Makers of educational robot kits need a micro hobby servo for small arms and grippers. Pupils hang weights on it, stall it, and turn the arm by hand with the power off, so nothing inside may block a full turn. Teachers want the moving works to be visible. Use is indoors, dry, at 0 to 40 °C.

The servo drops into existing panels and takes existing horns. The buyer is a components maker that assembles on its own automatic lines, where pieces go in along one straight line and nothing is adjusted by hand. It has moulding, pressing, casting, machining, gear cutting, sintering, heat treatment, plating and electronics assembly, and catalogue suppliers for motors, sensors, bearings, fasteners and cable.

| Need | Target or limit |
|---|---|
| Volume | 200,000 a year |
| Stall torque, 4.8 V | 0.177 N·m |
| Working load | 0.3 kg, 20 mm from the output axis |
| Speed unloaded, 4.8 V | 500°/s |
| Travel | 180° driven; 360° by hand, unpowered |
| Supply | 3.6 to 6 V |
| Command | 0.5 to 2.5 ms pulse every 20 ms, 3.3 or 5 V logic |
| Stall at 6 V | 5 s without damage |
| Push while fitting a horn | 30 N |
| Panel opening, body enters from the front | 23.3 × 12.6 mm |
| Panel screws | two M2, 27.8 mm apart; output axis on their line, 5.25 mm from the middle |
| Room behind / before the panel's front face | 19 / 18 mm |
| Length / width before the panel | 36 / 13.5 mm |
| Horn | 20-tooth spline, 4.9 mm across; M2.5 screw entering up to 4 mm |
| Lead | at least 200 mm; three-way plug for 0.64 mm square pins at 2.54 mm |
| Mass | 15 g at most |

---

## What the output has to carry

The working load is 0.3 × 9.81 × 0.02 = 0.059 N·m, a third of stall. Stall sizes the gears. Torque rises with voltage, so teeth and seats are sized at 6 V, not 4.8 V. The speed of 500°/s is 83 rpm.

## A ratio between torque and speed

The opening is 12.6 mm wide, which leaves room for a 10 mm motor can between walls of about 0.9 mm. A brushed motor of that size runs at 27,000 rpm free and stalls at 1.3 mN·m at 4.8 V. I count on 1.2 mN·m behind the bridge and lead. With 0.87 for each mesh and its bearings, four stages pass 0.57.

- Torque needs at least 0.177 / (0.0012 × 0.57) = 259:1.
- Speed allows at most 27,000 / 83.3 = 324:1.

Stages of 45/10, 47/11, 36/10 and 37/9 give 285:1. That is 0.195 N·m at 4.8 V and 0.244 N·m at 6 V. At 500°/s the motor turns at 23,700 rpm, with about 0.15 mN·m left for drag.

## Four stages on two axes

| Choice | Taken | Alternative | Why it loses |
|---|---|---|---|
| Stages | Four | Three | About 6.1:1 each. A 9-tooth pinion of module 0.25 then needs a 55-tooth wheel, 13.8 mm at the pitch circle, against 13.5 mm outside width |
| Axes | Wheels zigzag between the output axis and one pin | An axis for every wheel | Two more 5.75 mm steps in line put the motor 22.75 mm from the output; the opening ends 16.9 mm from it |
| Angle sensor | In line with the output | Beside it, driven by a gear | Tooth play of 0.035 mm at 4.6 mm radius adds 0.4° of error |
| Wheel material | Steel | Acetal | The last mesh has 85 MPa before tooth form is counted; acetal yields near 65 MPa |

The pin stands 5.75 mm from the output and the motor 5.5 mm further. The first and third gears run on the pin. The second runs on a slim shaft that continues the output down to the potentiometer. The largest wheel is 9.54 mm across, in a room about 10.1 mm wide.

## The last mesh

At 6 V it carries 0.244 / 0.004625 = 53 N. Over a 2.5 mm face of module 0.25 that is 85 MPa. Tooth form and the 0.42 mm rim under the pinion's teeth bring the root to roughly 500 MPa, an estimate still to be tested. Hardened 420 yields near 1,200 MPa, which covers one stall. Fatigue from repeated stalls isn't shown; it has to be worked out for this rim before release. The two faster meshes need only module 0.2 and 1 mm faces.

Each compound wheel stands more than 3 mm proud of its own pinion, so a hob has no run-out there. A pinion made separately and pressed in would squeeze a thin rim over a running bore. Metal injection moulding forms wheel, pinion and bore as one piece. The wheels are cored to a web of 60% of their face, which evens out the sections.

## Keeping pushes and side loads off the teeth

A push on the horn goes from the output shaft into the sensor shaft, whose 3.4 mm collar rests on the deck. At 30 N the collar presses on about 4.2 mm² of ABS, or 7 MPa. A rib under the deck helps to carry the push to the end wall and the partition. No gear lies in this path.

The output runs in a 5 mm plain bearing in the turret and a 1.8 mm one in the deck. At a 6 V stall the teeth put 42 N on the turret, and a weight that stalls the arm at 20 mm adds up to 17 N. The pressure is 59 / (4.95 × 2.7) = 4.4 MPa, against about 40 MPa at yield. Wear of the greased bore is still to be tested.

The pin's upper seat is harder pressed: 42 N on 1.0 × 1.5 mm is 28 MPa, in ABS that yields near 40 MPa. This stays open: creep under repeated stalls in a warm case has to be worked out before release. If the seat gives, it must be longer or take a metal bush, one more piece in a narrow lobe.

## A case split by what goes in from where

The gears drop in from above, and the motor, sensor and board from below. The middle case therefore carries a deck and is open below, with a cover at each end. The upper seam lies at the panel face, so the mounting tabs belong to the top cover.

Five moulded bores set the gear centres and carry their own limits. Two screws on one diagonal clamp the stack. Hexagonal pegs on the other diagonal crush by 0.03 mm across corners in round holes, which centres the covers without play.

## Pieces and processes

| Piece | Material | Process | What it asks of the shape |
|---|---|---|---|
| Three case parts | Transparent ABS | Injection moulding | Walls near 1 mm, draft from 0.5° |
| First, second, third gear | Stainless steel 420 | Metal injection moulding, reamed, hardened | Cored webs, no undercuts |
| Output gear | 42CrMo4 | Metal injection moulding, reamed, hardened | Cored from below; flat thrust face above |
| Output shaft | Brass C360 | Turning, rolled spline | Neck below the spline |
| Sensor shaft | Stainless steel 420 | Cold heading, hardened, ground | Square within the round shank |
| Motor pinion | Brass C360 | Turned from drawn pinion rod | One tooth form over its whole length |
| Board | FR4 | Etched, placed, reflowed | Holes for motor tags and sensor legs |

Motor, potentiometer, 1 × 12 mm dowel pin, 1.2 × 20 mm screws and the lead with its plug are bought.

## Electronics and lead

A small controller compares the pulse with the potentiometer and drives a four-MOSFET bridge. On a 6 V supply its logic runs at 5.3 V and may need 3.7 V for a high level. A transistor in the signal line therefore takes the 3.3 V pulses. The ribbon is soldered under the board and leaves through a notch in the end wall, where a tongue squeezes its 1.25 mm to 1.0 mm and keeps a tug off the solder.

## Assembly and service

1. Snap the potentiometer into the middle case from below. Push the sensor shaft and the pin into the deck.
2. Push in the motor from below, with its pinion already on.
3. Drop on gears one to three. Press the output, with its gear, onto the sensor shaft while an anvil backs that shaft from below.
4. Grease with a plastic-safe grease and seat the top cover.
5. Fit the board with its lead and solder it to the tags and legs.
6. Lay the lead in its notch, fit the bottom cover and drive both screws.

The two screws open the case again. The board has to be unsoldered to change the motor or sensor.

## Check against the brief

| Target | Verdict |
|---|---|
| Volume | Not shown: formed parts and straight-line assembly suit it, but cycle times, mould cavities and laying the lead by machine have to be worked out |
| 0.177 N·m at 4.8 V | 0.195 N·m worked out; efficiency to be tested, and below 0.52 the motor must be stronger |
| 0.3 kg at 20 mm | Met for torque: 0.059 N·m, a third of stall; heat in a long hold to be tested |
| 500°/s | To be tested; little torque is left for drag, and if 0.15 mN·m doesn't cover it the motor must change |
| 180° driven, 360° by hand | No stop in gears or sensor, so a full turn is free; driven travel, set by the controller's program, and effort by hand to be tested |
| 3.6 to 6 V, pulse | Circuit planned for both; to be tested with the controller's program |
| 5 s stall at 6 V | To be tested. 32 J into 3.1 g of motor is about 23 K on average, more in the winding, whose own rise must be calculated from its copper; if it is too hot, the controller must cut the current |
| 30 N push | Clear of the gears; deck bending and the case screws' hold in the top cover, which carries the push to the panel, to be tested |
| Panel opening | Case met, 0.2 mm clear a side. The lead stands out of the end face, so the body goes in tilted, lead end first: to be tested |
| Panel screws, axis | Met: 2.1 mm holes at 27.8 mm; axis 5.25 mm from the middle |
| Room behind / before | Met: 17.0 / 15.9 mm |
| Length / width | Met: 32.4 / 12.2 mm |
| Horn | Met: 20 teeth, 4.9 mm; M2.5 thread 4 mm deep |
| Lead and plug | Met: about 250 mm, sockets at 2.54 mm |
| 15 g | About 12 g; to be weighed |
| Visible works, dry indoor use | Met: clear case, no seals. 0 to 40 °C is open: the pin's seat and the motor's heat need working out at 40 °C |

The weak spots are the pin's upper seat, the third gear's thin rim and about 0.6° of free play at the horn from tooth backlash as drawn. Without power only friction resists the load.

design.py (build123d, millimetres) builds the pieces and their assembly, and ends with product, the parts list, where each made piece names the folder of its shop programs. Its other words: bodies: what moves as one, the first standing still; joins: how the copies of a body hold; joints: a tree, each at 0 in the pose drawn; couples: gears, screws, belts and cables; cables: drawn only; order: each copy with the way it comes from, and how far; show: about six seconds of the product at work; stands: false if it is held, hung or bolted down; mounted: what a wall, door or bench holds; yearly: how many are made in a year; spec: the ratings, loads, sizes and flows of such a product; drives: what moves each axis; tools: tool points with their payload; tolerances: datums, sizes and fits that matter, by piece.

FILE: design.py
"""Micro servo, 9 g class: metal gears, no end stops, 180 degrees of driven travel."""
import math
from collections import namedtuple

from build123d import *


# Case. x = 0 is the output axis, and heights count from the base.
CASE_L, CASE_W, CASE_H = 22.9, 12.2, 28.5
OUTPUT_INSET = 6.2
CASE_X, FRONT, BACK = CASE_L / 2 - OUTPUT_INSET, -OUTPUT_INSET, CASE_L - OUTPUT_INSET
BASE_Z = 7.0
WALL, CORNER_R, ROOT_R, EDGE_R, LEAD_IN, BREAK = 1.0, 0.3, 0.25, 0.15, 0.2, 0.1
DRAFT, FRONT_DRAFT, BACK_DRAFT = 0.5, 1.0, 2.0
PLAY = 0.2  # between moulded faces that must not jam
SEAM_Z, DECK_Z, SHOULDER_Z, ROOF_Z = 6.1, 17.0, 23.5, 24.0
THICK_WALL = 1.1  # roofs, deck and the walls below it
CEILING_Z = DECK_Z - THICK_WALL
STEP_X = 0.7
TURRET_D, LOBE_D = 12.0, 5.4
TAB_SPAN, TAB_T = 32.4, 2.5
TAB_PITCH, TAB_HOLE, TAB_SLOT = 27.8, 2.1, 1.1  # for M2 screws
POCKET_L, POCKET_W, POCKET_H, POCKET_X, POCKET_Y = 3.4, 3.0, 1.4, 13.4, 3.55
SCREW_D, SCREW_L, SCREW_HEAD_D, SCREW_HEAD_H = 1.2, 20.0, 2.3, 1.0
SCREW_INSET, POST_R, RECESS, RECESS_H = 1.6, 1.55, 2.9, 1.3
SCREW_HOLE, CHANNEL_W, PILOT_D, PILOT_H, PEG_H, CRUSH = 1.3, 1.0, 0.95, 5.0, 1.6, 0.015
WAIST = (DECK_Z - SEAM_Z) / 2
CORNER_MOUTH = SCREW_HOLE + 2 * WAIST * math.tan(math.radians(DRAFT))
NOTCH_W, PINCH_GAP = 4.0, 1.0  # the gap squeezes the lead by a fifth
PARTITION_T, PARTITION_Z, MOTOR_ROOM_D = 1.15, 9.0, 10.35
BOSS_D, PIN_BOSS_D, LEDGE, PAD_W, RIB_W = 3.8, 3.2, 1.3, 3.0, 1.0

# Gears: 20 degree involutes, 45/10 x 47/11 x 36/10 x 37/9 = 285 to 1. The backlash comes off the wheels.
Gear = namedtuple("Gear", "module teeth shift tip_d length backlash")
PRESSURE_ANGLE, DEDENDUM, ROOT_FILLET, BACKLASH = 20.0, 1.25, 0.3, 0.035  # dedendum and fillet in modules
MOTOR_PINION = Gear(0.2, 10, 0.4, 2.56, 2.2, 0)
FIRST_WHEEL = Gear(0.2, 45, -0.4, 9.24, 1.0, BACKLASH)
FIRST_PINION = Gear(0.2, 11, 0.4, 2.75, 3.0, 0)  # a pinion's length counts from the underside of its wheel
SECOND_WHEEL = Gear(0.2, 47, -0.64, 9.54, 1.0, BACKLASH)
SECOND_PINION = Gear(0.25, 10, 0.5, 3.22, 3.3, 0)
THIRD_WHEEL = Gear(0.25, 36, -0.5, 9.25, 1.5, BACKLASH)
THIRD_PINION = Gear(0.25, 9, 0.5, 2.96, 4.5, 0)
OUTPUT_GEAR = Gear(0.25, 37, -0.5, 9.5, 2.5, BACKLASH)
PIN_X = OUTPUT_GEAR.module * (OUTPUT_GEAR.teeth + THIRD_PINION.teeth) / 2
MOTOR_X = PIN_X + FIRST_WHEEL.module * (FIRST_WHEEL.teeth + MOTOR_PINION.teeth) / 2
HUB_D, HUB_WALL, RIM_WALL, WEB = 3.8, 0.9, 0.6, 0.6  # the wheels are cored out to a web of this share of their face
GEAR_BORE, KNURL_TIGHT = 3.5, 0.1  # over the crests of the knurl
GEAR_PLAY, RUNNING, TIGHT = 0.04, 0.05, 0.015  # a gear on its axle, a shaft in the case, and a plain press
PIN_D, PIN_L, PIN_Z = 1.0, 12.0, 15.5  # DIN 6325; pressed into the deck, and shut in by a blind seat in the lobe
PIN_BORE = PIN_D + GEAR_PLAY
FIRST_Z, SECOND_Z, MOTOR_PINION_Z = 18.0, 19.4, 17.4
THIRD_Z = FIRST_Z + FIRST_PINION.length
OUTPUT_Z = SECOND_Z + SECOND_PINION.length + PLAY
BEARING_Z, PIN_SEAT_Z = OUTPUT_Z + OUTPUT_GEAR.length + PLAY, THIRD_Z + THIRD_PINION.length + PLAY
PIN_SEAT_L = PIN_Z + PIN_L + BREAK - PIN_SEAT_Z
# Limits of the moulded bores that set the gears' centres, under and over their sizes
PIN_LIMITS, NOSE_LIMITS, DECK_LIMITS, JOURNAL_LIMITS = [-0.03, 0.03], [-0.04, 0.03], [-0.025, 0.04], [-0.025, 0.05]

# Output shaft, from its lower end. The spline is the 20T micro servo spline, 4.9 across.
SPLINE_TEETH, SPLINE_D, SPLINE_ROOT, SPLINE_LAND, SPLINE_L, SPLINE_CHAMFER = 20, 4.9, 4.2, 0.12, 2.7, 0.4
SHAFT_L, NECK_D, JOURNAL_BORE, JOURNAL_L = 10.0, 4.1, 5.0, 3.8
JOURNAL_D = JOURNAL_BORE - RUNNING
HORN_THREAD, HORN_PITCH, HORN_DEPTH, HORN_DRILL_DEPTH, HORN_MOUTH = 2.5, 0.45, 4.0, 5.4, 3.1  # M2.5 horn screw
DRILL_POINT = 118.0
REAM_STOCK, REAM_ROOM = 0.1, 0.5  # a reamed hole is drilled smaller, and deeper if blind

# Sensor shaft, from the underside of its collar, which rests on the deck and takes the output's thrust.
SENSOR_D, DECK_BORE, COLLAR_D, COLLAR_T = 1.2, 1.8, 3.4, 0.7
SENSOR_BORE, SHANK_D = SENSOR_D + GEAR_PLAY, DECK_BORE - RUNNING
SOCKET_D, SOCKET_L, TIP_D, TIP_L = SENSOR_D - TIGHT, 3.0, 0.9, 0.6  # the tip bottoms in the output shaft's socket
SHANK_L, SQUARE, SQUARE_L, SQUARE_LEAD = 5.1, 1.2, 2.1, 0.3

# Motor, from its front face.
MOTOR_D, MOTOR_FLATS, CAN_L, CAP_L = 10.0, 8.0, 11.2, 1.2
NOSE_D, NOSE_H, TAIL_D, TAIL_H, MOTOR_SHAFT_D, MOTOR_SHAFT_L = 3.4, 1.0, 3.3, 1.0, 1.0, 3.7
ARMATURE_D, ARMATURE_L, AIR_GAP, CAN_FRONT, END_PLAY = 6.2, 10.2, 0.2, 0.8, 0.1
MOTOR_PINION_BORE, NOSE_HOLE, MOTOR_PLAY = MOTOR_SHAFT_D - TIGHT, 3.37, 0.005
VOLTS, MOTOR_OHMS = (3.6, 6.0), 5.6
STALL_TORQUE = 0.177  # N m at the output, at 4.8 V
TAG_W, TAG_T, TAG_L, TAG_Y = 1.2, 0.2, 1.6, 3.3

# Potentiometer, from its top face.
POT_Z, POT_H, POT_W, POT_FRONT, POT_BACK, POT_CORNER = 14.7, 2.9, 9.2, -4.8, 5.3, 2.9
ROTOR_D, ROTOR_SUNK, ROTOR_T, ROTOR_HUB_D, ROTOR_PLAY = 6.4, 0.8, 0.9, 3.0, 0.1
ROTOR_GRIP, ROTOR_SLIT, FUNNEL_D = 0.05, 0.3, 2.0  # the slit hub springs on the square
POT_BORE, SPIGOT_H = ROTOR_D + 2 * ROTOR_PLAY, 0.5
CLIP_X, CLIP_Y, CLIP_W = 0.8, 4.4, 2.8
CLIP_T, CLIP_HEAD, BARB, CLIP_SLIT, CLIP_ROOT = 0.5, 0.9, 0.4, 0.3, 0.7
LEG_X, LEG_PITCH, LEG_W, LEG_T, LEG_Z, LEG_PIN_W, LEG_PIN_L, LEG_FOOT_Z = 5.7, 2.5, 1.6, 0.3, 12.6, 0.6, 2.6, 2.1

# Board.
BOARD_FRONT, BOARD_BACK, BOARD_W, BOARD_T = -2.9, 15.2, 9.5, 0.8
BOARD_Z = CEILING_Z - CAN_L - CAP_L - BOARD_T
BOARD_NOSE, BOARD_CORNER, TAIL_HOLE, TAG_HOLE, LEG_HOLE = 1.0, 2.7, 3.6, 1.4, 0.9
LEAD_PAD_X, LEAD_PAD_L = -1.75, 1.3

# Lead and plug: JR type, three sockets at 2.54 for 0.64 square pins.
WIRE_D = 1.25
WIRE_Z = BOARD_Z - WIRE_D / 2
PLUG_L, PLUG_W, PLUG_T, PLUG_PITCH, PLUG_KEY = 14.0, 7.9, 2.6, 2.54, 0.5
PLUG_MOUTH, PLUG_NOSE, CAVITY, CONTACT_L, CONTACT_WALL = 1.0, 0.8, 1.7, 10.0, 0.2
LATCH_X, LATCH_L, LATCH_W = 5.0, 2.0, 1.4
PLUG_AT, PLUG_TURN = (-8.1, 10.5, -2.8), (19, -1, -26)
# The 250 mm ribbon is coiled round the base: x, y, z of its middle wire, and its roll in degrees.
COIL = [
    (-10.9, -2.5, 2.6, 35), (-11.6, -7.5, 2.5, 60), (-8.5, -11.6, 1.9, 70), (-3.1, -13.1, 1.7, 75), (2.6, -13.1, 0.1, 80),
    (7.8, -11.4, -1.7, 75), (12.4, -8.1, -3.0, 65), (16.3, -4.1, -3.5, 60), (18.8, 0.5, -2.4, 60), (18.8, 4.9, 0.1, 70),
    (16.1, 7.8, 3.0, 70), (11.9, 8.9, 5.4, 55), (7.2, 9.3, 7.2, 25), (2.3, 9.4, 8.6, -5), (-2.7, 9.0, 9.6, -35),
    (-7.4, 7.0, 10.2, -50), (-11.0, 3.3, 9.8, -55), (-13.8, -1.0, 8.4, -50), (-15.6, -5.3, 6.1, -35), (-15.8, -8.9, 2.8, -30),
    (-13.3, -10.8, -0.7, -35), (-8.9, -10.5, -2.5, -5), (-4.1, -9.3, -3.2, 20), (0.7, -7.9, -2.9, 25), (5.5, -6.6, -2.2, 20),
    (10.4, -5.6, -1.8, 15), (15.2, -4.6, -1.3, 15), (18.6, -2.0, 0.1, 40), (20.0, 1.4, 2.7, 60), (19.1, 4.9, 5.6, 80),
    (16.1, 7.2, 8.1, 95), (11.9, 8.5, 10.1, 100), (7.2, 9.2, 11.5, 105), (2.4, 9.8, 12.4, 105), (-2.4, 10.3, 12.3, 110),
    (-6.9, 9.5, 10.7, 105), (-10.5, 7.2, 8.2, 95), (-12.9, 3.4, 6.0, 90), (-14.1, -1.4, 4.5, 80), (-13.8, -6.4, 3.3, 75),
    (-11.5, -10.5, 1.7, 65), (-7.6, -12.7, -0.3, 60), (-3.2, -12.7, -1.8, 50), (1.0, -11.4, -2.9, 40), (5.0, -9.8, -3.1, 40),
    (8.8, -8.1, -3.2, 40), (11.1, -5.2, -3.6, 25), (11.0, -1.4, -4.3, 15), (8.7, 1.8, -4.9, 10),
]

CORNER_X, CORNER_Y = CASE_L / 2 - SCREW_INSET, CASE_W / 2 - SCREW_INSET
SCREWS = [(CASE_X + side * CORNER_X, -side * CORNER_Y) for side in (1, -1)]
PEGS = [(x, -y) for x, y in SCREWS]
LOW, HIGH = (Align.CENTER, Align.CENTER, Align.MIN), (Align.CENTER, Align.CENTER, Align.MAX)


def level(z):
    return Plane.XY.offset(z)


def lean(height, angle):
    return height * math.tan(math.radians(angle))


def drill_point(diameter):
    return lean(diameter / 2, 90 - DRILL_POINT / 2)


def pin_seat(diameter, depth):
    """A blind seat for the gear pin, from its mouth along z."""
    with BuildPart() as seat:
        Cylinder(diameter / 2, depth, align=LOW)
        Cone(diameter / 2 + LEAD_IN, diameter / 2, LEAD_IN, align=LOW)
    return seat.part


def peg():
    """A hexagonal peg along z. Its corners crush in the round hole, and so centre it without play."""
    with BuildPart() as dowel:
        with BuildSketch():
            RegularPolygon(CORNER_MOUTH / 2 + CRUSH, 6)
        extrude(amount=PEG_H, taper=DRAFT)
        chamfer(dowel.edges().group_by(Axis.Z)[-1], LEAD_IN)
    return dowel.part


def case_outline(front=0.0, back=0.0, sides=0.0):
    """The case in plan, drawn in at its ends and its sides."""
    with BuildSketch() as outline:
        with Locations((FRONT + front, 0)):
            RectangleRounded(CASE_L - front - back, CASE_W - 2 * sides, CORNER_R, align=(Align.MIN, Align.CENTER))
    return outline.sketch


def case_room(z_open, z_shut, wall=WALL, front_draft=DRAFT, back_draft=DRAFT):
    """The drafted room between the walls and four corner posts, from its open side to its floor."""
    with BuildPart() as room:
        for z in (z_open, z_shut):
            front, back, sides = (lean(abs(z - z_open), angle) for angle in (front_draft, back_draft, DRAFT))
            post = 2 * (SCREW_INSET + POST_R + sides)
            with BuildSketch(level(z)) as plan:
                with Locations((FRONT + wall + front, 0)):
                    Rectangle(CASE_L - 2 * wall - front - back, CASE_W - 2 * (wall + sides), align=(Align.MIN, Align.CENTER))
                with Locations((CASE_X, 0)):
                    with GridLocations(CASE_L, CASE_W, 2, 2):
                        RectangleRounded(post, post, POST_R + sides, mode=Mode.SUBTRACT)
                across, along = plan.vertices().group_by(Axis.X), plan.vertices().group_by(Axis.Y)
                fillet(across[0] + across[-1] + along[0] + along[-1], CORNER_R)
        loft(ruled=True)
        fillet(room.edges().group_by(Axis.Z)[-1 if z_shut > z_open else 0], ROOT_R)
    return room.part


def motor_room(z_open, z_shut):
    """What the motor takes from the walls and the two posts beside it."""
    with BuildPart() as room:
        with BuildSketch(level(z_open)):
            with Locations((MOTOR_X, 0)):
                Circle(MOTOR_ROOM_D / 2)
        extrude(amount=z_shut - z_open, taper=DRAFT)
        with Locations((MOTOR_X, 0, 0)):
            Box(MOTOR_FLATS + 2 * LEAD_IN, CASE_W, 2 * CASE_H, mode=Mode.INTERSECT)
    return room.part


def channel(x, y, z_open, z_shut):
    """The drafted opening between a corner hole and the motor's room."""
    with BuildPart() as opening:
        with BuildSketch(level(z_open)):
            with Locations((x, y)):
                Rectangle(POST_R, CHANNEL_W, rotation=math.degrees(math.atan2(-y, MOTOR_X - x)), align=(Align.MIN, Align.CENTER))
        extrude(amount=z_shut - z_open, taper=DRAFT)
    return opening.part


def keyhole(turret_d, lobe_d, z_open, z_shut):
    """The drafted turret and its lobe over the gear pin, each with a broken rim."""
    with BuildPart() as turret:
        with BuildSketch(level(z_open)):
            Circle(turret_d / 2)
        extrude(amount=z_shut - z_open, taper=DRAFT)
        fillet(turret.edges().group_by(Axis.Z)[-1], EDGE_R)
        with BuildPart() as lobe:
            with BuildSketch(level(z_open)):
                with Locations((PIN_X / 2, 0)):
                    SlotCenterToCenter(PIN_X, lobe_d)
            extrude(amount=z_shut - z_open, taper=DRAFT)
            chamfer(lobe.edges().group_by(Axis.Z)[-1], BREAK)
    return turret.part


def gear_room():
    """The hollow of the top cover; its lobe ends in the gear pin's upper seat."""
    spread = 2 * (lean(SHOULDER_Z - DECK_Z, DRAFT) - WALL)
    with BuildPart() as room:
        add(case_room(DECK_Z, ROOF_Z - THICK_WALL, WALL, FRONT_DRAFT, BACK_DRAFT))
        with Locations((STEP_X + WALL, 0, SHOULDER_Z - THICK_WALL)):
            Box(CASE_L, CASE_W, WALL, align=(Align.MAX, Align.CENTER, Align.MIN), mode=Mode.SUBTRACT)
        add(keyhole(TURRET_D + spread, LOBE_D + spread, DECK_Z, CASE_H - THICK_WALL))
        with Locations((PIN_X - PIN_BOSS_D / 2, 0, PIN_SEAT_Z)):
            Box(LOBE_D, CASE_W, CASE_H - PIN_SEAT_Z, align=(Align.MIN, Align.CENTER, Align.MIN), mode=Mode.SUBTRACT)
    return room.part


def make_top_cover():
    height = ROOF_Z - DECK_Z
    with BuildPart() as cover:
        # Gear housing, with a lower shoulder at the output end
        with BuildSketch(level(DECK_Z)):
            add(case_outline())
        with BuildSketch(level(ROOF_Z)):
            add(case_outline(*(lean(height, angle) for angle in (FRONT_DRAFT, BACK_DRAFT, DRAFT))))
        loft(ruled=True)
        with Locations((STEP_X, 0, SHOULDER_Z)):
            Box(CASE_L, 2 * CASE_W, height, align=(Align.MAX, Align.CENTER, Align.MIN), mode=Mode.SUBTRACT)
        # Turret and lobe
        add(keyhole(TURRET_D, LOBE_D, SHOULDER_Z, CASE_H))
        # Mounting tabs, slotted, and cored from below
        with BuildSketch(level(DECK_Z)):
            with Locations((CASE_X, 0)):
                RectangleRounded(TAB_SPAN, CASE_W, CORNER_R)
        extrude(amount=TAB_T, taper=DRAFT)
        with BuildSketch(level(DECK_Z)):
            with Locations((CASE_X, 0)):
                with GridLocations(TAB_PITCH, 0, 2, 1):
                    Circle(TAB_HOLE / 2)
                with GridLocations(TAB_SPAN, 0, 2, 1):
                    Rectangle(TAB_SPAN - TAB_PITCH, TAB_SLOT)
        extrude(amount=TAB_T, mode=Mode.SUBTRACT)
        with BuildSketch(level(DECK_Z)):
            with Locations((CASE_X, 0)):
                with GridLocations(2 * POCKET_X, 2 * POCKET_Y, 2, 2):
                    RectangleRounded(POCKET_L, POCKET_W, CORNER_R)
        extrude(amount=POCKET_H, taper=BACK_DRAFT, mode=Mode.SUBTRACT)
        # Room for the gears
        add(gear_room(), mode=Mode.SUBTRACT)
        # The output's plain bearing and the upper seat of the gear pin, moulded to size
        with Locations((0, 0, BEARING_Z)):
            Cylinder(JOURNAL_BORE / 2 + WALL, CASE_H - THICK_WALL - BEARING_Z, align=LOW)
            Cylinder(JOURNAL_BORE / 2, CASE_H - BEARING_Z, align=LOW, mode=Mode.SUBTRACT)
            Cone(JOURNAL_BORE / 2 + LEAD_IN, JOURNAL_BORE / 2, LEAD_IN, align=LOW, mode=Mode.SUBTRACT)
        with Locations((PIN_X, 0, PIN_SEAT_Z)):
            add(pin_seat(PIN_D, PIN_SEAT_L), mode=Mode.SUBTRACT)
        # Pilot holes in two corners, locating pegs in the others
        with Locations(*[(x, y, DECK_Z) for x, y in SCREWS]):
            Cylinder(PILOT_D / 2, PILOT_H, align=LOW, mode=Mode.SUBTRACT)
            Cone(SCREW_HOLE / 2, PILOT_D / 2, LEAD_IN, align=LOW, mode=Mode.SUBTRACT)
        with Locations(*[Location((x, y, DECK_Z), (180, 0, 0)) for x, y in PEGS]):
            add(peg())
    return cover.part


def spigot():
    """A cross on the underside of the deck; it centres the potentiometer by the bore of its housing."""
    with BuildPart() as cross:
        with Locations((0, 0, POT_Z - SPIGOT_H)):
            Cylinder((POT_BORE - RUNNING) / 2, CEILING_Z - POT_Z + SPIGOT_H, align=LOW)
        chamfer(cross.edges().sort_by(Axis.Z)[0], LEAD_IN)
        with BuildSketch(level(POT_Z - SPIGOT_H)):
            Circle(BOSS_D / 2)
            for turn in (0, 90):
                Rectangle(CASE_W, THICK_WALL, rotation=turn)
        extrude(amount=DECK_Z - POT_Z, mode=Mode.INTERSECT)
    return cross.part


def make_middle_case():
    with BuildPart() as case:
        # Shell, open below, with the gear deck on top
        with BuildSketch(level(SEAM_Z)):
            add(case_outline())
        extrude(amount=DECK_Z - SEAM_Z, taper=DRAFT)
        add(case_room(SEAM_Z, CEILING_Z, THICK_WALL), mode=Mode.SUBTRACT)
        add(motor_room(SEAM_Z, CEILING_Z), mode=Mode.SUBTRACT)
        # Partition and pad that hold the motor's flats
        with BuildSketch(level(CEILING_Z)):
            with Locations((MOTOR_X - (MOTOR_FLATS + PLAY) / 2, 0)):
                Rectangle(PARTITION_T, CASE_W - WALL, align=(Align.MAX, Align.CENTER))
            with Locations((MOTOR_X + (MOTOR_FLATS + PLAY) / 2, 0)):
                Rectangle(WALL, PAD_W, align=(Align.MIN, Align.CENTER))
        extrude(amount=PARTITION_Z - CEILING_Z, taper=DRAFT)
        # A rib on each, without draft, keeps the can from tilting
        with BuildSketch(Plane.XZ.shift_origin((MOTOR_X, 0, 0))):
            flat = MOTOR_FLATS / 2
            Polygon((flat, CEILING_Z), (flat, PARTITION_Z + WALL), (flat + LEAD_IN, PARTITION_Z + LEAD_IN), (flat + LEAD_IN, CEILING_Z), align=None)
            mirror(about=Plane.YZ)
        extrude(amount=RIB_W / 2, both=True)
        # Ledge, boss and rib: they seat the potentiometer and stiffen the deck against a push on the output
        with BuildSketch(level(CEILING_Z)):
            with Locations((PIN_X, 0)):
                Circle(PIN_BOSS_D / 2)
                Rectangle(PIN_BOSS_D, PIN_BOSS_D, align=(Align.MIN, Align.CENTER), mode=Mode.SUBTRACT)
                Rectangle(WALL, PIN_BOSS_D, align=(Align.MIN, Align.CENTER))
            with Locations((FRONT + WALL, 0)):
                Rectangle(LEDGE, 2 * CORNER_Y - POST_R, align=(Align.MIN, Align.CENTER))
                Rectangle(PIN_X - FRONT - WALL, THICK_WALL, align=(Align.MIN, Align.CENTER))
        extrude(amount=POT_Z - CEILING_Z)
        add(spigot())
        # Boss and seat of the gear pin; like the two bores below it is moulded to size
        with Locations(Location((PIN_X, 0, FIRST_Z), (180, 0, 0))):
            Cylinder(PIN_BOSS_D / 2, FIRST_Z - DECK_Z, align=LOW)
            add(pin_seat(PIN_D - TIGHT, FIRST_Z - PIN_Z), mode=Mode.SUBTRACT)
        # Bearing of the sensor shaft
        with Locations((0, 0, DECK_Z)):
            CounterSinkHole(DECK_BORE / 2, DECK_BORE / 2 + LEAD_IN, counter_sink_angle=90)
        # Seat of the motor's nose
        with Locations((MOTOR_X, 0, CEILING_Z)):
            Cylinder(NOSE_HOLE / 2, THICK_WALL, align=LOW, mode=Mode.SUBTRACT)
            Cone(NOSE_HOLE / 2 + BREAK, NOSE_HOLE / 2, BREAK, align=LOW, mode=Mode.SUBTRACT)
        # Windows for the potentiometer's clips, open through the fillet under the deck
        inner, outer = CLIP_Y - CLIP_T - PLAY / 2, CASE_W / 2 - THICK_WALL - lean(CEILING_Z - SEAM_Z, DRAFT)
        with Locations((CLIP_X, 0, DECK_Z)):
            with GridLocations(0, inner + outer, 1, 2):
                Box(CLIP_W + PLAY, outer - inner, THICK_WALL + 2 * ROOT_R, align=HIGH, mode=Mode.SUBTRACT)
        # Corner holes for screws and pegs, drafted from both ends
        with Locations(*[(x, y, SEAM_Z + WAIST) for x, y in SCREWS + PEGS]):
            Cone(SCREW_HOLE / 2, CORNER_MOUTH / 2, WAIST, align=LOW, mode=Mode.SUBTRACT)
            Cone(CORNER_MOUTH / 2, SCREW_HOLE / 2, WAIST, align=HIGH, mode=Mode.SUBTRACT)
        for x, y in (SCREWS[0], PEGS[0]):
            add(channel(x, y, SEAM_Z, CEILING_Z), mode=Mode.SUBTRACT)
        # Tongue that pinches the lead in the bottom cover's notch
        with BuildSketch(level(SEAM_Z)):
            with Locations((FRONT, 0)):
                Rectangle(WALL, NOTCH_W - PLAY, align=(Align.MIN, Align.CENTER))
        extrude(amount=WIRE_Z + PINCH_GAP / 2 - SEAM_Z, taper=DRAFT)
    return case.part


def lead_notch():
    with BuildPart() as notch:
        with BuildSketch(level(SEAM_Z)):
            with Locations((FRONT, 0)):
                Rectangle(3 * WALL, NOTCH_W)
        extrude(amount=WIRE_Z - PINCH_GAP / 2 - SEAM_Z, taper=DRAFT)
    return notch.part


def make_bottom_cover():
    with BuildPart() as cover:
        # Tray
        with BuildSketch(level(SEAM_Z)):
            add(case_outline())
        extrude(amount=-SEAM_Z, taper=DRAFT)
        fillet(cover.edges().group_by(Axis.Z)[0], EDGE_R)
        add(case_room(SEAM_Z, WALL, THICK_WALL), mode=Mode.SUBTRACT)
        # Corner recesses, two of them for the screw heads, with a wall over each
        with BuildSketch(level(WALL)):
            with Locations((CASE_X, 0)):
                with GridLocations(CASE_L, CASE_W, 2, 2):
                    RectangleRounded(2 * (RECESS + WALL), 2 * (RECESS + WALL), RECESS + WALL - SCREW_INSET)
            add(case_outline(WALL / 2, WALL / 2, WALL / 2), mode=Mode.INTERSECT)
        extrude(amount=RECESS_H)
        with BuildSketch():
            with Locations((CASE_X, 0)):
                with GridLocations(CASE_L, CASE_W, 2, 2):
                    RectangleRounded(2 * RECESS, 2 * RECESS, RECESS - SCREW_INSET)
        extrude(amount=RECESS_H, mode=Mode.SUBTRACT)
        with Locations(*SCREWS):
            Cylinder(SCREW_HOLE / 2, SEAM_Z, align=LOW, mode=Mode.SUBTRACT)
        # Room for the foot of the motor
        add(motor_room(SEAM_Z, BOARD_Z - PLAY), mode=Mode.SUBTRACT)
        add(channel(*SCREWS[0], SEAM_Z, BOARD_Z - PLAY), mode=Mode.SUBTRACT)
        # Notch for the lead
        add(lead_notch(), mode=Mode.SUBTRACT)
        # Stop under the motor end of the board, which keeps the motor's nose in its seat
        with Locations((BACK - WALL, 0, WALL)):
            Box(LEDGE, WALL, BOARD_Z - PLAY - WALL, align=(Align.MAX, Align.CENTER, Align.MIN))
        # Locating pegs
        with Locations(*[(x, y, SEAM_Z) for x, y in PEGS]):
            add(peg())
    return cover.part


def root_d(gear):
    return gear.module * (gear.teeth + 2 * gear.shift - 2 * DEDENDUM)


def flank(gear, r, side):
    """The point at radius r on one flank of the tooth gap that lies on +x."""
    alpha, pitch_r = math.radians(PRESSURE_ANGLE), gear.module * gear.teeth / 2
    gap = gear.module * (math.pi / 2 - 2 * gear.shift * math.tan(alpha)) + gear.backlash
    angle = math.acos(min(pitch_r * math.cos(alpha) / r, 1))
    half = gap / 2 / pitch_r + (math.tan(angle) - angle) - (math.tan(alpha) - alpha)
    return r * math.cos(half), side * r * math.sin(half)


def tooth_gaps(gear):
    """The gaps of an involute gear that has a tooth on +x."""
    root_r, out_r = root_d(gear) / 2, gear.tip_d / 2 + BACKLASH
    start_r = max(root_r + gear.module / 2, gear.module * gear.teeth / 2 * math.cos(math.radians(PRESSURE_ANGLE)))
    with BuildSketch() as gap:
        with BuildLine():
            for side in (1, -1):
                ThreePointArc(*(flank(gear, r, side) for r in (start_r, (start_r + out_r) / 2, out_r)))
                Line(flank(gear, root_r, side), flank(gear, start_r, side))
            for r in (root_r, out_r):
                ThreePointArc(flank(gear, r, 1), (r, 0), flank(gear, r, -1))
        make_face()
        fillet(gap.vertices().group_by(Axis.X)[0], ROOT_FILLET * gear.module)
    with BuildSketch() as gaps:
        with PolarLocations(0, gear.teeth, start_angle=180 / gear.teeth):
            add(gap.sketch)
    return gaps.sketch


def spur_pinion(gear):
    with BuildPart() as pinion:
        Cylinder(gear.tip_d / 2, gear.length, align=LOW)
        chamfer(pinion.edges().sort_by(Axis.Z)[-1], BREAK)
        extrude(tooth_gaps(gear), amount=gear.length, mode=Mode.SUBTRACT)
    return pinion.part


def spur_wheel(gear, hub_d, cored_side=1):
    """A wheel with hub, web and rim, cored from above (1) or from below (-1)."""
    with BuildPart() as wheel:
        Cylinder(gear.tip_d / 2, gear.length, align=LOW)
        extrude(tooth_gaps(gear), amount=gear.length, mode=Mode.SUBTRACT)
        with BuildSketch(level(gear.length if cored_side > 0 else 0)):
            Circle(root_d(gear) / 2 - RIM_WALL)
            Circle(hub_d / 2, mode=Mode.SUBTRACT)
        extrude(amount=-cored_side * (1 - WEB) * gear.length, mode=Mode.SUBTRACT)
    return wheel.part


def compound_gear(wheel, pinion, bore, wheel_turn=0.0):
    with BuildPart() as gear:
        add(spur_wheel(wheel, HUB_D), rotation=(0, 0, wheel_turn))
        add(spur_pinion(pinion))
        with Locations(Location((0, 0, 0), (180, 0, 0))):
            CounterSinkHole(bore / 2, bore / 2 + BREAK, counter_sink_angle=90)
    return gear.part


def make_motor_pinion():
    with BuildPart() as pinion:
        add(spur_pinion(MOTOR_PINION))
        with Locations(Location((0, 0, 0), (180, 0, 0))):
            CounterSinkHole(MOTOR_PINION_BORE / 2, MOTOR_PINION_BORE / 2 + BREAK, counter_sink_angle=90)
    return pinion.part


def make_first_gear():
    return compound_gear(FIRST_WHEEL, FIRST_PINION, PIN_BORE)


def make_second_gear():
    return compound_gear(SECOND_WHEEL, SECOND_PINION, SENSOR_BORE)


def make_third_gear():
    return compound_gear(THIRD_WHEEL, THIRD_PINION, PIN_BORE, 180 / THIRD_WHEEL.teeth)


def make_output_gear():
    with BuildPart() as gear:
        add(spur_wheel(OUTPUT_GEAR, GEAR_BORE + 2 * HUB_WALL, -1))
        with Locations((0, 0, OUTPUT_GEAR.length)):
            CounterSinkHole(GEAR_BORE / 2, GEAR_BORE / 2 + BREAK, counter_sink_angle=90)
    return gear.part


def spline_section():
    """The corners of the output spline: V teeth with a land at tip and root."""
    pitch = 360 / SPLINE_TEETH
    tip, root = (math.degrees(SPLINE_LAND / diameter) for diameter in (SPLINE_D, SPLINE_ROOT))
    tooth = [(SPLINE_D, -tip), (SPLINE_D, tip), (SPLINE_ROOT, pitch / 2 - root), (SPLINE_ROOT, pitch / 2 + root)]
    return [tuple(Vector(diameter / 2, 0).rotate(Axis.Z, k * pitch + angle))[:2] for k in range(SPLINE_TEETH) for diameter, angle in tooth]


def shaft_outside():
    """The output shaft's outline, as (radius, height): the gear's knurled seat, journal, neck and spline."""
    seat_r, journal_r, spline_r = (GEAR_BORE + KNURL_TIGHT) / 2, JOURNAL_D / 2, SPLINE_D / 2
    neck_z, spline_z = OUTPUT_GEAR.length + JOURNAL_L, SHAFT_L - SPLINE_L
    return [(seat_r - LEAD_IN, 0), (seat_r, LEAD_IN), (seat_r, OUTPUT_GEAR.length), (journal_r, OUTPUT_GEAR.length),
            (journal_r, neck_z - BREAK), (journal_r - BREAK, neck_z), (NECK_D / 2, neck_z), (NECK_D / 2, spline_z),
            (spline_r, spline_z + SPLINE_CHAMFER), (spline_r, SHAFT_L - SPLINE_CHAMFER), (NECK_D / 2, SHAFT_L)]


def make_output_shaft():
    core_r = (HORN_THREAD - HORN_PITCH) / 2
    with BuildPart() as shaft:
        with BuildSketch(Plane.XZ):
            Polygon((0, 0), *shaft_outside(), (0, SHAFT_L), align=None)
        revolve()
        with BuildSketch(level(SHAFT_L)):
            Circle(SPLINE_D)
            Polygon(*spline_section(), align=None, mode=Mode.SUBTRACT)
        extrude(amount=-SPLINE_L, mode=Mode.SUBTRACT)
        # Thread for the horn screw
        with Locations((0, 0, SHAFT_L)):
            CounterSinkHole(HORN_THREAD / 2, HORN_MOUTH / 2, HORN_DEPTH, 90)
            Hole(core_r, HORN_DRILL_DEPTH)
        with Locations((0, 0, SHAFT_L - HORN_DRILL_DEPTH)):
            Cone(0, core_r, drill_point(2 * core_r), align=HIGH, mode=Mode.SUBTRACT)
        # Socket for the sensor shaft
        Cylinder(SOCKET_D / 2, SOCKET_L - REAM_ROOM, align=LOW, mode=Mode.SUBTRACT)
        Cylinder((SENSOR_D - REAM_STOCK) / 2, SOCKET_L, align=LOW, mode=Mode.SUBTRACT)
        Cone(SOCKET_D / 2 + LEAD_IN, SOCKET_D / 2, LEAD_IN, align=LOW, mode=Mode.SUBTRACT)
    return shaft.part


def sensor_outside():
    """The sensor shaft's outline, as (radius, height): shank, collar, a step for the second gear, its axle and a tapered tip."""
    shank_r, axle_r, step_z, tip_z = SHANK_D / 2, SENSOR_D / 2, SECOND_Z - DECK_Z, OUTPUT_Z + SOCKET_L - DECK_Z
    return [(shank_r - SQUARE_LEAD, -SHANK_L), (shank_r, SQUARE_LEAD - SHANK_L), (shank_r, 0), (COLLAR_D / 2, 0), (COLLAR_D / 2, COLLAR_T),
            (shank_r, COLLAR_T), (shank_r, step_z), (axle_r, step_z), (axle_r, tip_z - TIP_L), (TIP_D / 2, tip_z)]


def make_sensor_shaft():
    outside = sensor_outside()
    with BuildPart() as shaft:
        with BuildSketch(Plane.XZ):
            Polygon((0, -SHANK_L), *outside, (0, outside[-1][1]), align=None)
        revolve()
        fillet(shaft.edges().filter_by(GeomType.CIRCLE).group_by(SortBy.RADIUS)[-1], BREAK)
        # Square that turns the potentiometer's rotor
        with BuildSketch(level(-SHANK_L)):
            Circle(SHANK_D)
            Rectangle(SQUARE, SQUARE, mode=Mode.SUBTRACT)
        extrude(amount=SQUARE_L, mode=Mode.SUBTRACT)
    return shaft.part


def motor_section():
    with BuildSketch() as section:
        Circle(MOTOR_D / 2)
        Rectangle(MOTOR_FLATS, 2 * MOTOR_D, mode=Mode.INTERSECT)
    return section.sketch


def make_gear_pin():
    with BuildPart() as pin:
        Cylinder(PIN_D / 2, PIN_L, align=LOW)
        chamfer(pin.edges().filter_by(GeomType.CIRCLE), PIN_D / 10)
    return pin.part


def make_case_screw():
    with BuildPart() as screw:
        Cylinder(SCREW_HEAD_D / 2, SCREW_HEAD_H, align=LOW)
        fillet(screw.edges().sort_by(Axis.Z)[-1], SCREW_HEAD_H / 2)
        Cylinder(SCREW_D / 2, SCREW_L - SCREW_HEAD_H, align=HIGH)
        with Locations((0, 0, SCREW_HEAD_H - SCREW_L)):
            Cone(BREAK, SCREW_D / 2, SCREW_HEAD_H, align=HIGH)
        with Locations((0, 0, SCREW_HEAD_H)):
            for turn in (0, 90):
                Box(SCREW_D, SCREW_D / 4, SCREW_HEAD_H / 2, rotation=(0, 0, turn), align=HIGH, mode=Mode.SUBTRACT)
    return screw.part


def make_motor():
    with BuildPart() as can:
        extrude(motor_section(), amount=-CAN_L)
        fillet(can.edges().group_by(Axis.Z)[-1], CORNER_R)
        Cylinder(NOSE_D / 2, NOSE_H, align=LOW)
        chamfer(can.edges().sort_by(Axis.Z)[-1], BREAK)
        with Locations((0, 0, -CAN_FRONT)):
            Cylinder(ARMATURE_D / 2 + AIR_GAP, CAN_L, align=HIGH, mode=Mode.SUBTRACT)
        Hole(MOTOR_SHAFT_D / 2 + MOTOR_PLAY)
    return can.part


def make_motor_end_cap():
    with BuildPart() as cap:
        extrude(motor_section(), amount=CAP_L)
        Cylinder(TAIL_D / 2, TAIL_H, align=HIGH)
        Cylinder(MOTOR_SHAFT_D / 2 + MOTOR_PLAY, CAP_L, align=LOW, mode=Mode.SUBTRACT)
        with GridLocations(0, 2 * TAG_Y, 1, 2):
            Box(TAG_W, TAG_T, CAP_L / 2, align=LOW, mode=Mode.SUBTRACT)
    return cap.part


def make_motor_tag():
    with BuildPart() as tag:
        Box(TAG_W, TAG_T, CAP_L / 2, align=LOW)
        Box(TAG_W, TAG_T, TAG_L, align=HIGH)
        chamfer(tag.edges().filter_by(Axis.Y).group_by(Axis.Z)[0], LEAD_IN)
    return tag.part


def make_motor_rotor():
    with BuildPart() as rotor:
        with Locations((0, 0, MOTOR_SHAFT_L)):
            Cylinder(MOTOR_SHAFT_D / 2, MOTOR_SHAFT_L + CAN_L + CAP_L - END_PLAY, align=HIGH)
        chamfer(rotor.edges().sort_by(Axis.Z)[-1], BREAK)
        with Locations((0, 0, -CAN_FRONT - END_PLAY)):
            Cylinder(ARMATURE_D / 2, ARMATURE_L, align=HIGH)
    return rotor.part


def make_potentiometer():
    clip_y, hook_z = CLIP_Y - CLIP_T, DECK_Z + PLAY / 2 - POT_Z
    with BuildPart() as pot:
        with BuildSketch() as plan:
            with Locations((POT_FRONT, 0)):
                Rectangle(POT_BACK - POT_FRONT, POT_W, align=(Align.MIN, Align.CENTER))
            chamfer(plan.vertices().group_by(Axis.X)[0], POT_CORNER)
        extrude(amount=-POT_H)
        CounterBoreHole(ROTOR_HUB_D / 2 + ROTOR_PLAY, POT_BORE / 2, ROTOR_SUNK + ROTOR_T)
        # Two clips that hook over the deck
        with Locations((CLIP_X, 0)):
            with GridLocations(0, POT_W, 1, 2):
                Box(CLIP_W + 2 * CLIP_SLIT, POT_W - 2 * (clip_y - CLIP_SLIT), POT_H - CLIP_ROOT, align=HIGH, mode=Mode.SUBTRACT)
        with BuildSketch(Plane.YZ.offset(CLIP_X)):
            Polygon((clip_y, -POT_H), (CLIP_Y, -POT_H), (CLIP_Y, hook_z + CLIP_HEAD), (clip_y + LEAD_IN, hook_z + CLIP_HEAD),
                    (clip_y - BARB, hook_z + BREAK), (clip_y - BARB, hook_z), (clip_y, hook_z), align=None)
            mirror(about=Plane.YZ)
        extrude(amount=CLIP_W / 2, both=True)
        # Slots of the three legs
        with Locations((POT_BACK, 0, LEG_Z - POT_Z)):
            with GridLocations(0, LEG_PITCH, 1, 3):
                Box(2 * WALL, LEG_W, LEG_T, mode=Mode.SUBTRACT)
    return pot.part


def make_potentiometer_rotor():
    with BuildPart() as rotor:
        with Locations((0, 0, -ROTOR_SUNK)):
            Cylinder(ROTOR_D / 2, ROTOR_T - ROTOR_PLAY / 2, align=HIGH)
            Cylinder(ROTOR_HUB_D / 2, POT_H - ROTOR_SUNK, align=HIGH)
            # Square hole behind a funnel
            Box(SQUARE - ROTOR_GRIP, SQUARE - ROTOR_GRIP, POT_H, align=HIGH, mode=Mode.SUBTRACT)
            Cone(SQUARE / 4, FUNNEL_D / 2, ROTOR_T + ROTOR_SLIT, align=HIGH, mode=Mode.SUBTRACT)
        # The hub is slit across the square's corners, into four jaws
        with Locations((0, 0, -ROTOR_SUNK - ROTOR_T)):
            for turn in (45, -45):
                Box(ROTOR_D, ROTOR_SLIT, POT_H, rotation=(0, 0, turn), align=HIGH, mode=Mode.SUBTRACT)
    return rotor.part


def make_potentiometer_leg():
    drop, reach = LEG_Z - LEG_FOOT_Z, LEG_X - POT_BACK + WALL
    with BuildPart() as leg:
        with BuildSketch(Plane.YZ):
            Polygon((0, LEG_T / 2), (0, -drop), (BREAK, -drop), (LEG_PIN_W / 2, 2 * LEAD_IN - drop), (LEG_PIN_W / 2, LEG_PIN_L - drop),
                    (LEG_W / 2, LEG_PIN_L + LEG_W - drop), (LEG_W / 2, LEG_T / 2), align=None)
            mirror(about=Plane.YZ)
        extrude(amount=LEG_T / 2, both=True)
        Box(reach, LEG_W, LEG_T, align=(Align.MAX, Align.CENTER, Align.CENTER))
        fillet(leg.edges().filter_by(Axis.Y).group_by(Axis.Z)[-1].sort_by(Axis.X)[-1], LEG_T - BREAK)
    return leg.part


def board_outline():
    half = BOARD_W / 2
    side = [(BOARD_FRONT, half - BOARD_NOSE), (BOARD_FRONT + BOARD_NOSE, half), (BOARD_BACK - BOARD_CORNER, half), (BOARD_BACK, half - BOARD_CORNER)]
    return [(x, -y) for x, y in side] + side[::-1]


def make_board():
    with BuildPart() as board:
        with BuildSketch():
            Polygon(*board_outline(), align=None)
            with Locations((MOTOR_X, 0)):
                Circle(TAIL_HOLE / 2, mode=Mode.SUBTRACT)
                with GridLocations(0, 2 * TAG_Y, 1, 2):
                    Circle(TAG_HOLE / 2, mode=Mode.SUBTRACT)
            with Locations((LEG_X, 0)):
                with GridLocations(0, LEG_PITCH, 1, 3):
                    Circle(LEG_HOLE / 2, mode=Mode.SUBTRACT)
        extrude(amount=BOARD_T)
    return board.part


def make_plug():
    with BuildPart() as plug:
        with BuildSketch(Plane.YZ) as face:
            Rectangle(PLUG_W, PLUG_T)
            chamfer(face.vertices().group_by(Axis.Y)[0], PLUG_KEY)
        extrude(amount=PLUG_L)
        with GridLocations(0, PLUG_PITCH, 1, 3):
            Box(2 * PLUG_NOSE, PLUG_MOUTH, PLUG_MOUTH, mode=Mode.SUBTRACT)
            with Locations((PLUG_NOSE, 0)):
                Box(PLUG_L, CAVITY, CAVITY, align=(Align.MIN, Align.CENTER, Align.CENTER), mode=Mode.SUBTRACT)
            with Locations((LATCH_X, 0)):
                Box(LATCH_L, LATCH_W, PLUG_T, align=HIGH, mode=Mode.SUBTRACT)
    return plug.part


def make_socket_contact():
    with BuildPart() as contact:
        # Box contact, without its leaves and crimp wings
        with BuildSketch(Plane.YZ):
            Rectangle(CAVITY, CAVITY)
            Rectangle(CAVITY - 2 * CONTACT_WALL, CAVITY - 2 * CONTACT_WALL, mode=Mode.SUBTRACT)
        extrude(amount=CONTACT_L)
    return contact.part


def place(x, y, z, turn=0.0):
    """A place in the case, turned about z."""
    return Location((x, y, BASE_Z + z), (0, 0, turn))


def spot(x, y, z):
    return [x, y, BASE_Z + z]


PLUG_PLACE = Location(spot(*PLUG_AT), PLUG_TURN)


def wire(way, colour):
    """One wire of the ribbon (way -1, 0 or 1): from its pad under the board, through the notch and round the coil, into its socket."""
    plug, out = Plane(PLUG_PLACE), Vector(-1, 0, 0)
    route = [(Vector(spot(x, way * WIRE_D, WIRE_Z)), out) for x in (LEAD_PAD_X, FRONT)]
    rear, crimp = (plug.from_local_coords((x, way * PLUG_PITCH, 0)) for x in (PLUG_L, CONTACT_L))
    middle = [Vector(spot(FRONT, 0, WIRE_Z)), *(Vector(spot(*knot[:3])) for knot in COIL), plug.from_local_coords((PLUG_L, 0, 0))]
    points = [route[-1][0]]
    for before, here, after, knot in zip(middle, middle[1:], middle[2:], COIL):
        along = (after - before).normalized()
        across = along.cross(Vector(0, 0, 1)).normalized().rotate(Axis((0, 0, 0), along), -knot[3])
        points.append(here + across * way * WIRE_D)
    points.append(rear)
    route += [(here, (after - before).normalized()) for before, here, after in zip(points, points[1:], points[2:])]
    route += [(rear, -plug.x_dir), (crimp, -plug.x_dir)]
    return {"d": WIRE_D, "finish": colour, "through": [["case", *([round(v, 3) for v in part] for part in stop)] for stop in route]}

if __name__ == "__main__":
    screw, tag, leg, contact = make_case_screw(), make_motor_tag(), make_potentiometer_leg(), make_socket_contact()
    assembly = Compound(children=[
        place(0, 0, 0) * make_middle_case(),  # Middle case-1
        place(0, 0, 0) * make_top_cover(),  # Top cover-1
        place(0, 0, 0) * make_bottom_cover(),  # Bottom cover-1
        *[place(x, y, RECESS_H) * Rot(180, 0, 0) * screw for x, y in SCREWS],  # Case screw
        place(PIN_X, 0, PIN_Z) * make_gear_pin(),  # Gear pin-1
        place(0, 0, BOARD_Z) * make_board(),  # Board-1
        place(MOTOR_X, 0, CEILING_Z) * make_motor(),  # Motor-1
        place(MOTOR_X, 0, BOARD_Z + BOARD_T) * make_motor_end_cap(),  # Motor end cap-1
        *[place(MOTOR_X, y, BOARD_Z + BOARD_T) * tag for y in (-TAG_Y, TAG_Y)],  # Motor tag
        place(MOTOR_X, 0, CEILING_Z) * make_motor_rotor(),  # Motor rotor-1
        place(MOTOR_X, 0, MOTOR_PINION_Z, 180 / MOTOR_PINION.teeth) * make_motor_pinion(),  # Motor pinion-1
        place(PIN_X, 0, FIRST_Z) * make_first_gear(),  # First gear-1
        place(0, 0, SECOND_Z) * make_second_gear(),  # Second gear-1
        place(PIN_X, 0, THIRD_Z) * make_third_gear(),  # Third gear-1
        place(0, 0, OUTPUT_Z) * make_output_gear(),  # Output gear-1
        place(0, 0, OUTPUT_Z) * make_output_shaft(),  # Output shaft-1
        place(0, 0, DECK_Z) * make_sensor_shaft(),  # Sensor shaft-1
        place(0, 0, POT_Z) * make_potentiometer(),  # Potentiometer-1
        place(0, 0, POT_Z) * make_potentiometer_rotor(),  # Potentiometer rotor-1
        *[place(LEG_X, y, LEG_Z) * leg for y in (-LEG_PITCH, 0, LEG_PITCH)],  # Potentiometer leg
        PLUG_PLACE * make_plug(),  # Plug-1
        *[PLUG_PLACE * Pos(PLUG_NOSE, y) * contact for y in (-PLUG_PITCH, 0, PLUG_PITCH)],  # Socket contact
    ])

UP, DOWN = [0, 0, 1], [0, 0, -1]
BLUE = "#1226b8 clear plastic"  # transparent ABS, dyed
BROWN, RED, ORANGE = "#5a3c34 plastic", "#c8341e plastic", "#f08c1e plastic"
MOTOR = "brushed DC motor M10, 10 x 8 x 12.4, 4.8 V (6 V at most), 5.6 Ohm, 27000 rpm free, 1.3 mNm at stall"
POT = "servo potentiometer 5 kOhm, no stops, clip-in, with a slit hub for a 1.2 square"
PLUG = "JR servo plug, 3 ways at 2.54, with crimped sockets, 3 A"
MOTOR_PARTS = ["Motor-1", "Motor end cap-1", "Motor tag-1", "Motor tag-2", "Motor rotor-1"]
POT_PARTS = ["Potentiometer-1", "Potentiometer rotor-1", "Potentiometer leg-1", "Potentiometer leg-2", "Potentiometer leg-3"]
PLUG_PARTS = ["Plug-1", "Socket contact-1", "Socket contact-2", "Socket contact-3"]

product = {
    "name": "Micro servo, 9 g class, metal gears",
    "yearly": 200000,
    "pieces": {
        "Top cover": {"folder": "top_cover", "material": "ABS", "finish": BLUE},
        "Middle case": {"folder": "middle_case", "material": "ABS", "finish": BLUE},
        "Bottom cover": {"folder": "bottom_cover", "material": "ABS", "finish": BLUE},
        "Output shaft": {"folder": "output_shaft", "material": "brass C360", "finish": "brass"},
        "Output gear": {"folder": "output_gear", "material": "alloy steel 42CrMo4", "finish": "blackened steel"},
        "Sensor shaft": {"folder": "sensor_shaft", "material": "stainless steel 420", "finish": "stainless steel"},
        "First gear": {"folder": "first_gear", "material": "stainless steel 420", "finish": "stainless steel"},
        "Second gear": {"folder": "second_gear", "material": "stainless steel 420", "finish": "stainless steel"},
        "Third gear": {"folder": "third_gear", "material": "stainless steel 420", "finish": "stainless steel"},
        "Motor pinion": {"folder": "motor_pinion", "material": "brass C360", "finish": "brass"},
        "Board": {"folder": "board", "material": "FR4", "finish": "green plastic"},
        "Gear pin": {"bought": "dowel pin DIN 6325 1 x 12, hardened to 60 HRC and ground", "material": "bearing steel 100Cr6", "finish": "steel", "grams": 0.07},
        "Case screw": {"bought": "TAPPING 1.2x20"},
        "Motor": {"bought": MOTOR, "material": "steel", "finish": "zinc steel", "grams": 2.0},
        "Motor end cap": {"bought": MOTOR, "material": "PA6", "finish": "black plastic", "grams": 0.2},
        "Motor tag": {"bought": MOTOR, "material": "brass", "finish": "tin", "grams": 0.004},
        "Motor rotor": {"bought": MOTOR, "material": "steel", "finish": "steel", "grams": 0.9},
        "Potentiometer": {"bought": POT, "material": "PA6", "finish": "#1fa860 plastic", "grams": 0.25},
        "Potentiometer rotor": {"bought": POT, "material": "acetal (POM)", "finish": "black plastic", "grams": 0.08},
        "Potentiometer leg": {"bought": POT, "material": "brass", "finish": "tin", "grams": 0.04},
        "Plug": {"bought": PLUG, "material": "PA6", "finish": "black plastic", "grams": 0.2},
        "Socket contact": {"bought": PLUG, "material": "brass", "finish": "tin", "grams": 0.06},
    },
    "bodies": {
        "case": ["Middle case-1"],
        "output": ["Output shaft-1", "Output gear-1", "Sensor shaft-1", "Potentiometer rotor-1"],
        "third gear": ["Third gear-1"],
        "second gear": ["Second gear-1"],
        "first gear": ["First gear-1"],
        "rotor": ["Motor rotor-1", "Motor pinion-1"],
    },
    "joins": [
        ["Motor pinion-1", "Motor rotor-1", "press"],
        ["Output gear-1", "Output shaft-1", "press"],
        ["Sensor shaft-1", "Output shaft-1", "press"],
        ["Sensor shaft-1", "Potentiometer rotor-1", "press"],
        ["Gear pin-1", "Middle case-1", "press"],
        *[[cover, "Middle case-1", "press"] for cover in ("Top cover-1", "Bottom cover-1")],  # at the pegs; the screws clamp them
        ["Motor-1", "Middle case-1", "press"],  # at the nose; the ribs on its flats take the torque, and the stop under the board backs it
        ["Potentiometer-1", "Middle case-1", "snap"],
        *[[f"Motor tag-{n}", "Board-1", "solder"] for n in (1, 2)],
        *[[f"Potentiometer leg-{n}", "Board-1", "solder"] for n in (1, 2, 3)],
    ],
    "joints": [
        # The range is the controller's; without power the output turns full circle by hand
        {"name": "output", "type": "hinge", "on": "case", "moves": "output", "at": spot(0, 0, CASE_H), "axis": UP, "range": [-90, 90]},
        {"name": "third gear", "type": "hinge", "on": "case", "moves": "third gear", "at": spot(PIN_X, 0, THIRD_Z), "axis": UP},
        # The second gear runs on the output's sensor shaft, which runs in the case
        {"name": "second gear", "type": "hinge", "on": "case", "moves": "second gear", "at": spot(0, 0, SECOND_Z), "axis": UP},
        {"name": "first gear", "type": "hinge", "on": "case", "moves": "first gear", "at": spot(PIN_X, 0, FIRST_Z), "axis": UP},
        {"name": "rotor", "type": "hinge", "on": "case", "moves": "rotor", "at": spot(MOTOR_X, 0, CEILING_Z), "axis": UP},
    ],
    "couples": [
        {"follows": "third gear", "drive": "output", "ratio": -OUTPUT_GEAR.teeth / THIRD_PINION.teeth, "between": ["Third gear-1", "Output gear-1"]},
        {"follows": "second gear", "drive": "third gear", "ratio": -THIRD_WHEEL.teeth / SECOND_PINION.teeth, "between": ["Second gear-1", "Third gear-1"]},
        {"follows": "first gear", "drive": "second gear", "ratio": -SECOND_WHEEL.teeth / FIRST_PINION.teeth, "between": ["First gear-1", "Second gear-1"]},
        {"follows": "rotor", "drive": "first gear", "ratio": -FIRST_WHEEL.teeth / MOTOR_PINION.teeth, "between": ["Motor pinion-1", "First gear-1"]},
    ],
    # At 4.8 V the motor gives 1.2 mNm behind bridge and lead; x 285 x 0.57 for meshes and plain bearings is 0.195 N m. 500 degrees a second is 23700 rpm.
    "drives": [{"joint": "output", "by": ["Motor-1", "Motor rotor-1"], "rated": 0.06, "peak": STALL_TORQUE, "speed": 500, "brake": False}],
    "tools": [{"on": "Output shaft-1", "at": spot(0, 0, OUTPUT_Z + SHAFT_L), "payload_kg": 0.3}],
    # Supply: one rail from the receiver, 3.6 to 6 V, 0.1 to 0.22 A running, 0.8 A at stall (1.1 A at 6 V), on the red and the brown wire (3 A plug).
    # Logic: that rail less one diode, 2.9 to 5.3 V, 8 mA.
    # Motor: a bridge of four MOSFETs (SiA449DJ, 12 A, and CSD16301Q2, 5 A) on the rail; each gate has its own pin of the ATtiny402, for dead time and braking. Its tags are soldered into the board.
    # Potentiometer: across the logic supply; its wiper goes to the ATtiny402's converter; its legs are soldered into the board.
    # Command: the orange wire takes the 0.5 to 2.5 ms pulse, of 1.5 to 6 V, through a transistor to the ATtiny402. There is no holding brake, stop button or fan.
    "cables": [wire(-1, BROWN), wire(0, RED), wire(1, ORANGE)],
    "spec": {
        "grams": 12, "size": [TAB_SPAN, None, None], "volts": 4.8, "watts": 4,  # watts at stall
        "mates": [["Output shaft-1", f"M{HORN_THREAD}"]],
        "loads": [{"joint": "output", "newton_metres": STALL_TORQUE}],
    },
    "tolerances": {
        "Middle case": {"features": [
            {"at": [0, 0, CEILING_Z], "d": DECK_BORE, "size": DECK_LIMITS},
            {"at": [PIN_X, 0, DECK_Z], "d": PIN_D - TIGHT, "size": PIN_LIMITS},
            {"at": [MOTOR_X, 0, DECK_Z - LEAD_IN], "d": NOSE_HOLE, "size": NOSE_LIMITS},
        ]},
        "Top cover": {"features": [
            {"at": [0, 0, CASE_H - WALL], "d": JOURNAL_BORE, "size": JOURNAL_LIMITS},
            {"at": [PIN_X, 0, PIN_SEAT_Z + WALL], "d": PIN_D, "size": PIN_LIMITS},
        ]},
    },
    "order": [
        {"put": ["Middle case-1"]},
        # The potentiometer is snapped in by a push on its housing, which stays on it while the sensor shaft's square enters the rotor
        {"put": POT_PARTS, "from": DOWN, "travel": 20},
        {"put": ["Sensor shaft-1"], "from": UP, "travel": 10},
        {"put": ["Gear pin-1"], "from": UP, "travel": 10},
        {"group": "motor", "steps": [{"put": MOTOR_PARTS}, {"put": ["Motor pinion-1"], "from": UP, "travel": 5}]},
        {"put": ["@motor"], "from": DOWN, "travel": 20},
        {"put": ["First gear-1"], "from": UP, "travel": 12},
        {"put": ["Second gear-1"], "from": UP, "travel": 12},
        {"put": ["Third gear-1"], "from": UP, "travel": 12},
        {"group": "output", "steps": [{"put": ["Output shaft-1"]}, {"put": ["Output gear-1"], "from": DOWN, "travel": 5}]},
        # The output finds its mesh on the tapered tip, at any angle, and is pressed home while an anvil backs the square's end through the open case
        {"put": ["@output"], "from": UP, "travel": 10},
        # Teeth and plain bearings get a plastic-safe grease before the cover goes on
        {"put": ["Top cover-1"], "from": UP, "travel": 20},
        # The board stops on the motor's end cap, and is soldered there from below
        {"put": ["Board-1"], "from": DOWN, "travel": 10},
        {"put": ["Bottom cover-1"], "from": DOWN, "travel": 10},
        {"put": ["Case screw-1", "Case screw-2"], "from": DOWN, "travel": 24},
        {"put": PLUG_PARTS, "from": [-1, 0, 0], "travel": 20},
    ],
    "show": [
        {"move": {"output": 90}, "seconds": 1.2},
        {"move": {"output": -90}, "seconds": 2.2},
        {"move": {"output": 45}, "seconds": 1.6},
        {"move": {"output": 0}, "seconds": 1.0},
    ],
    "stands": False,
    "mounted": ["Top cover-1"],
}
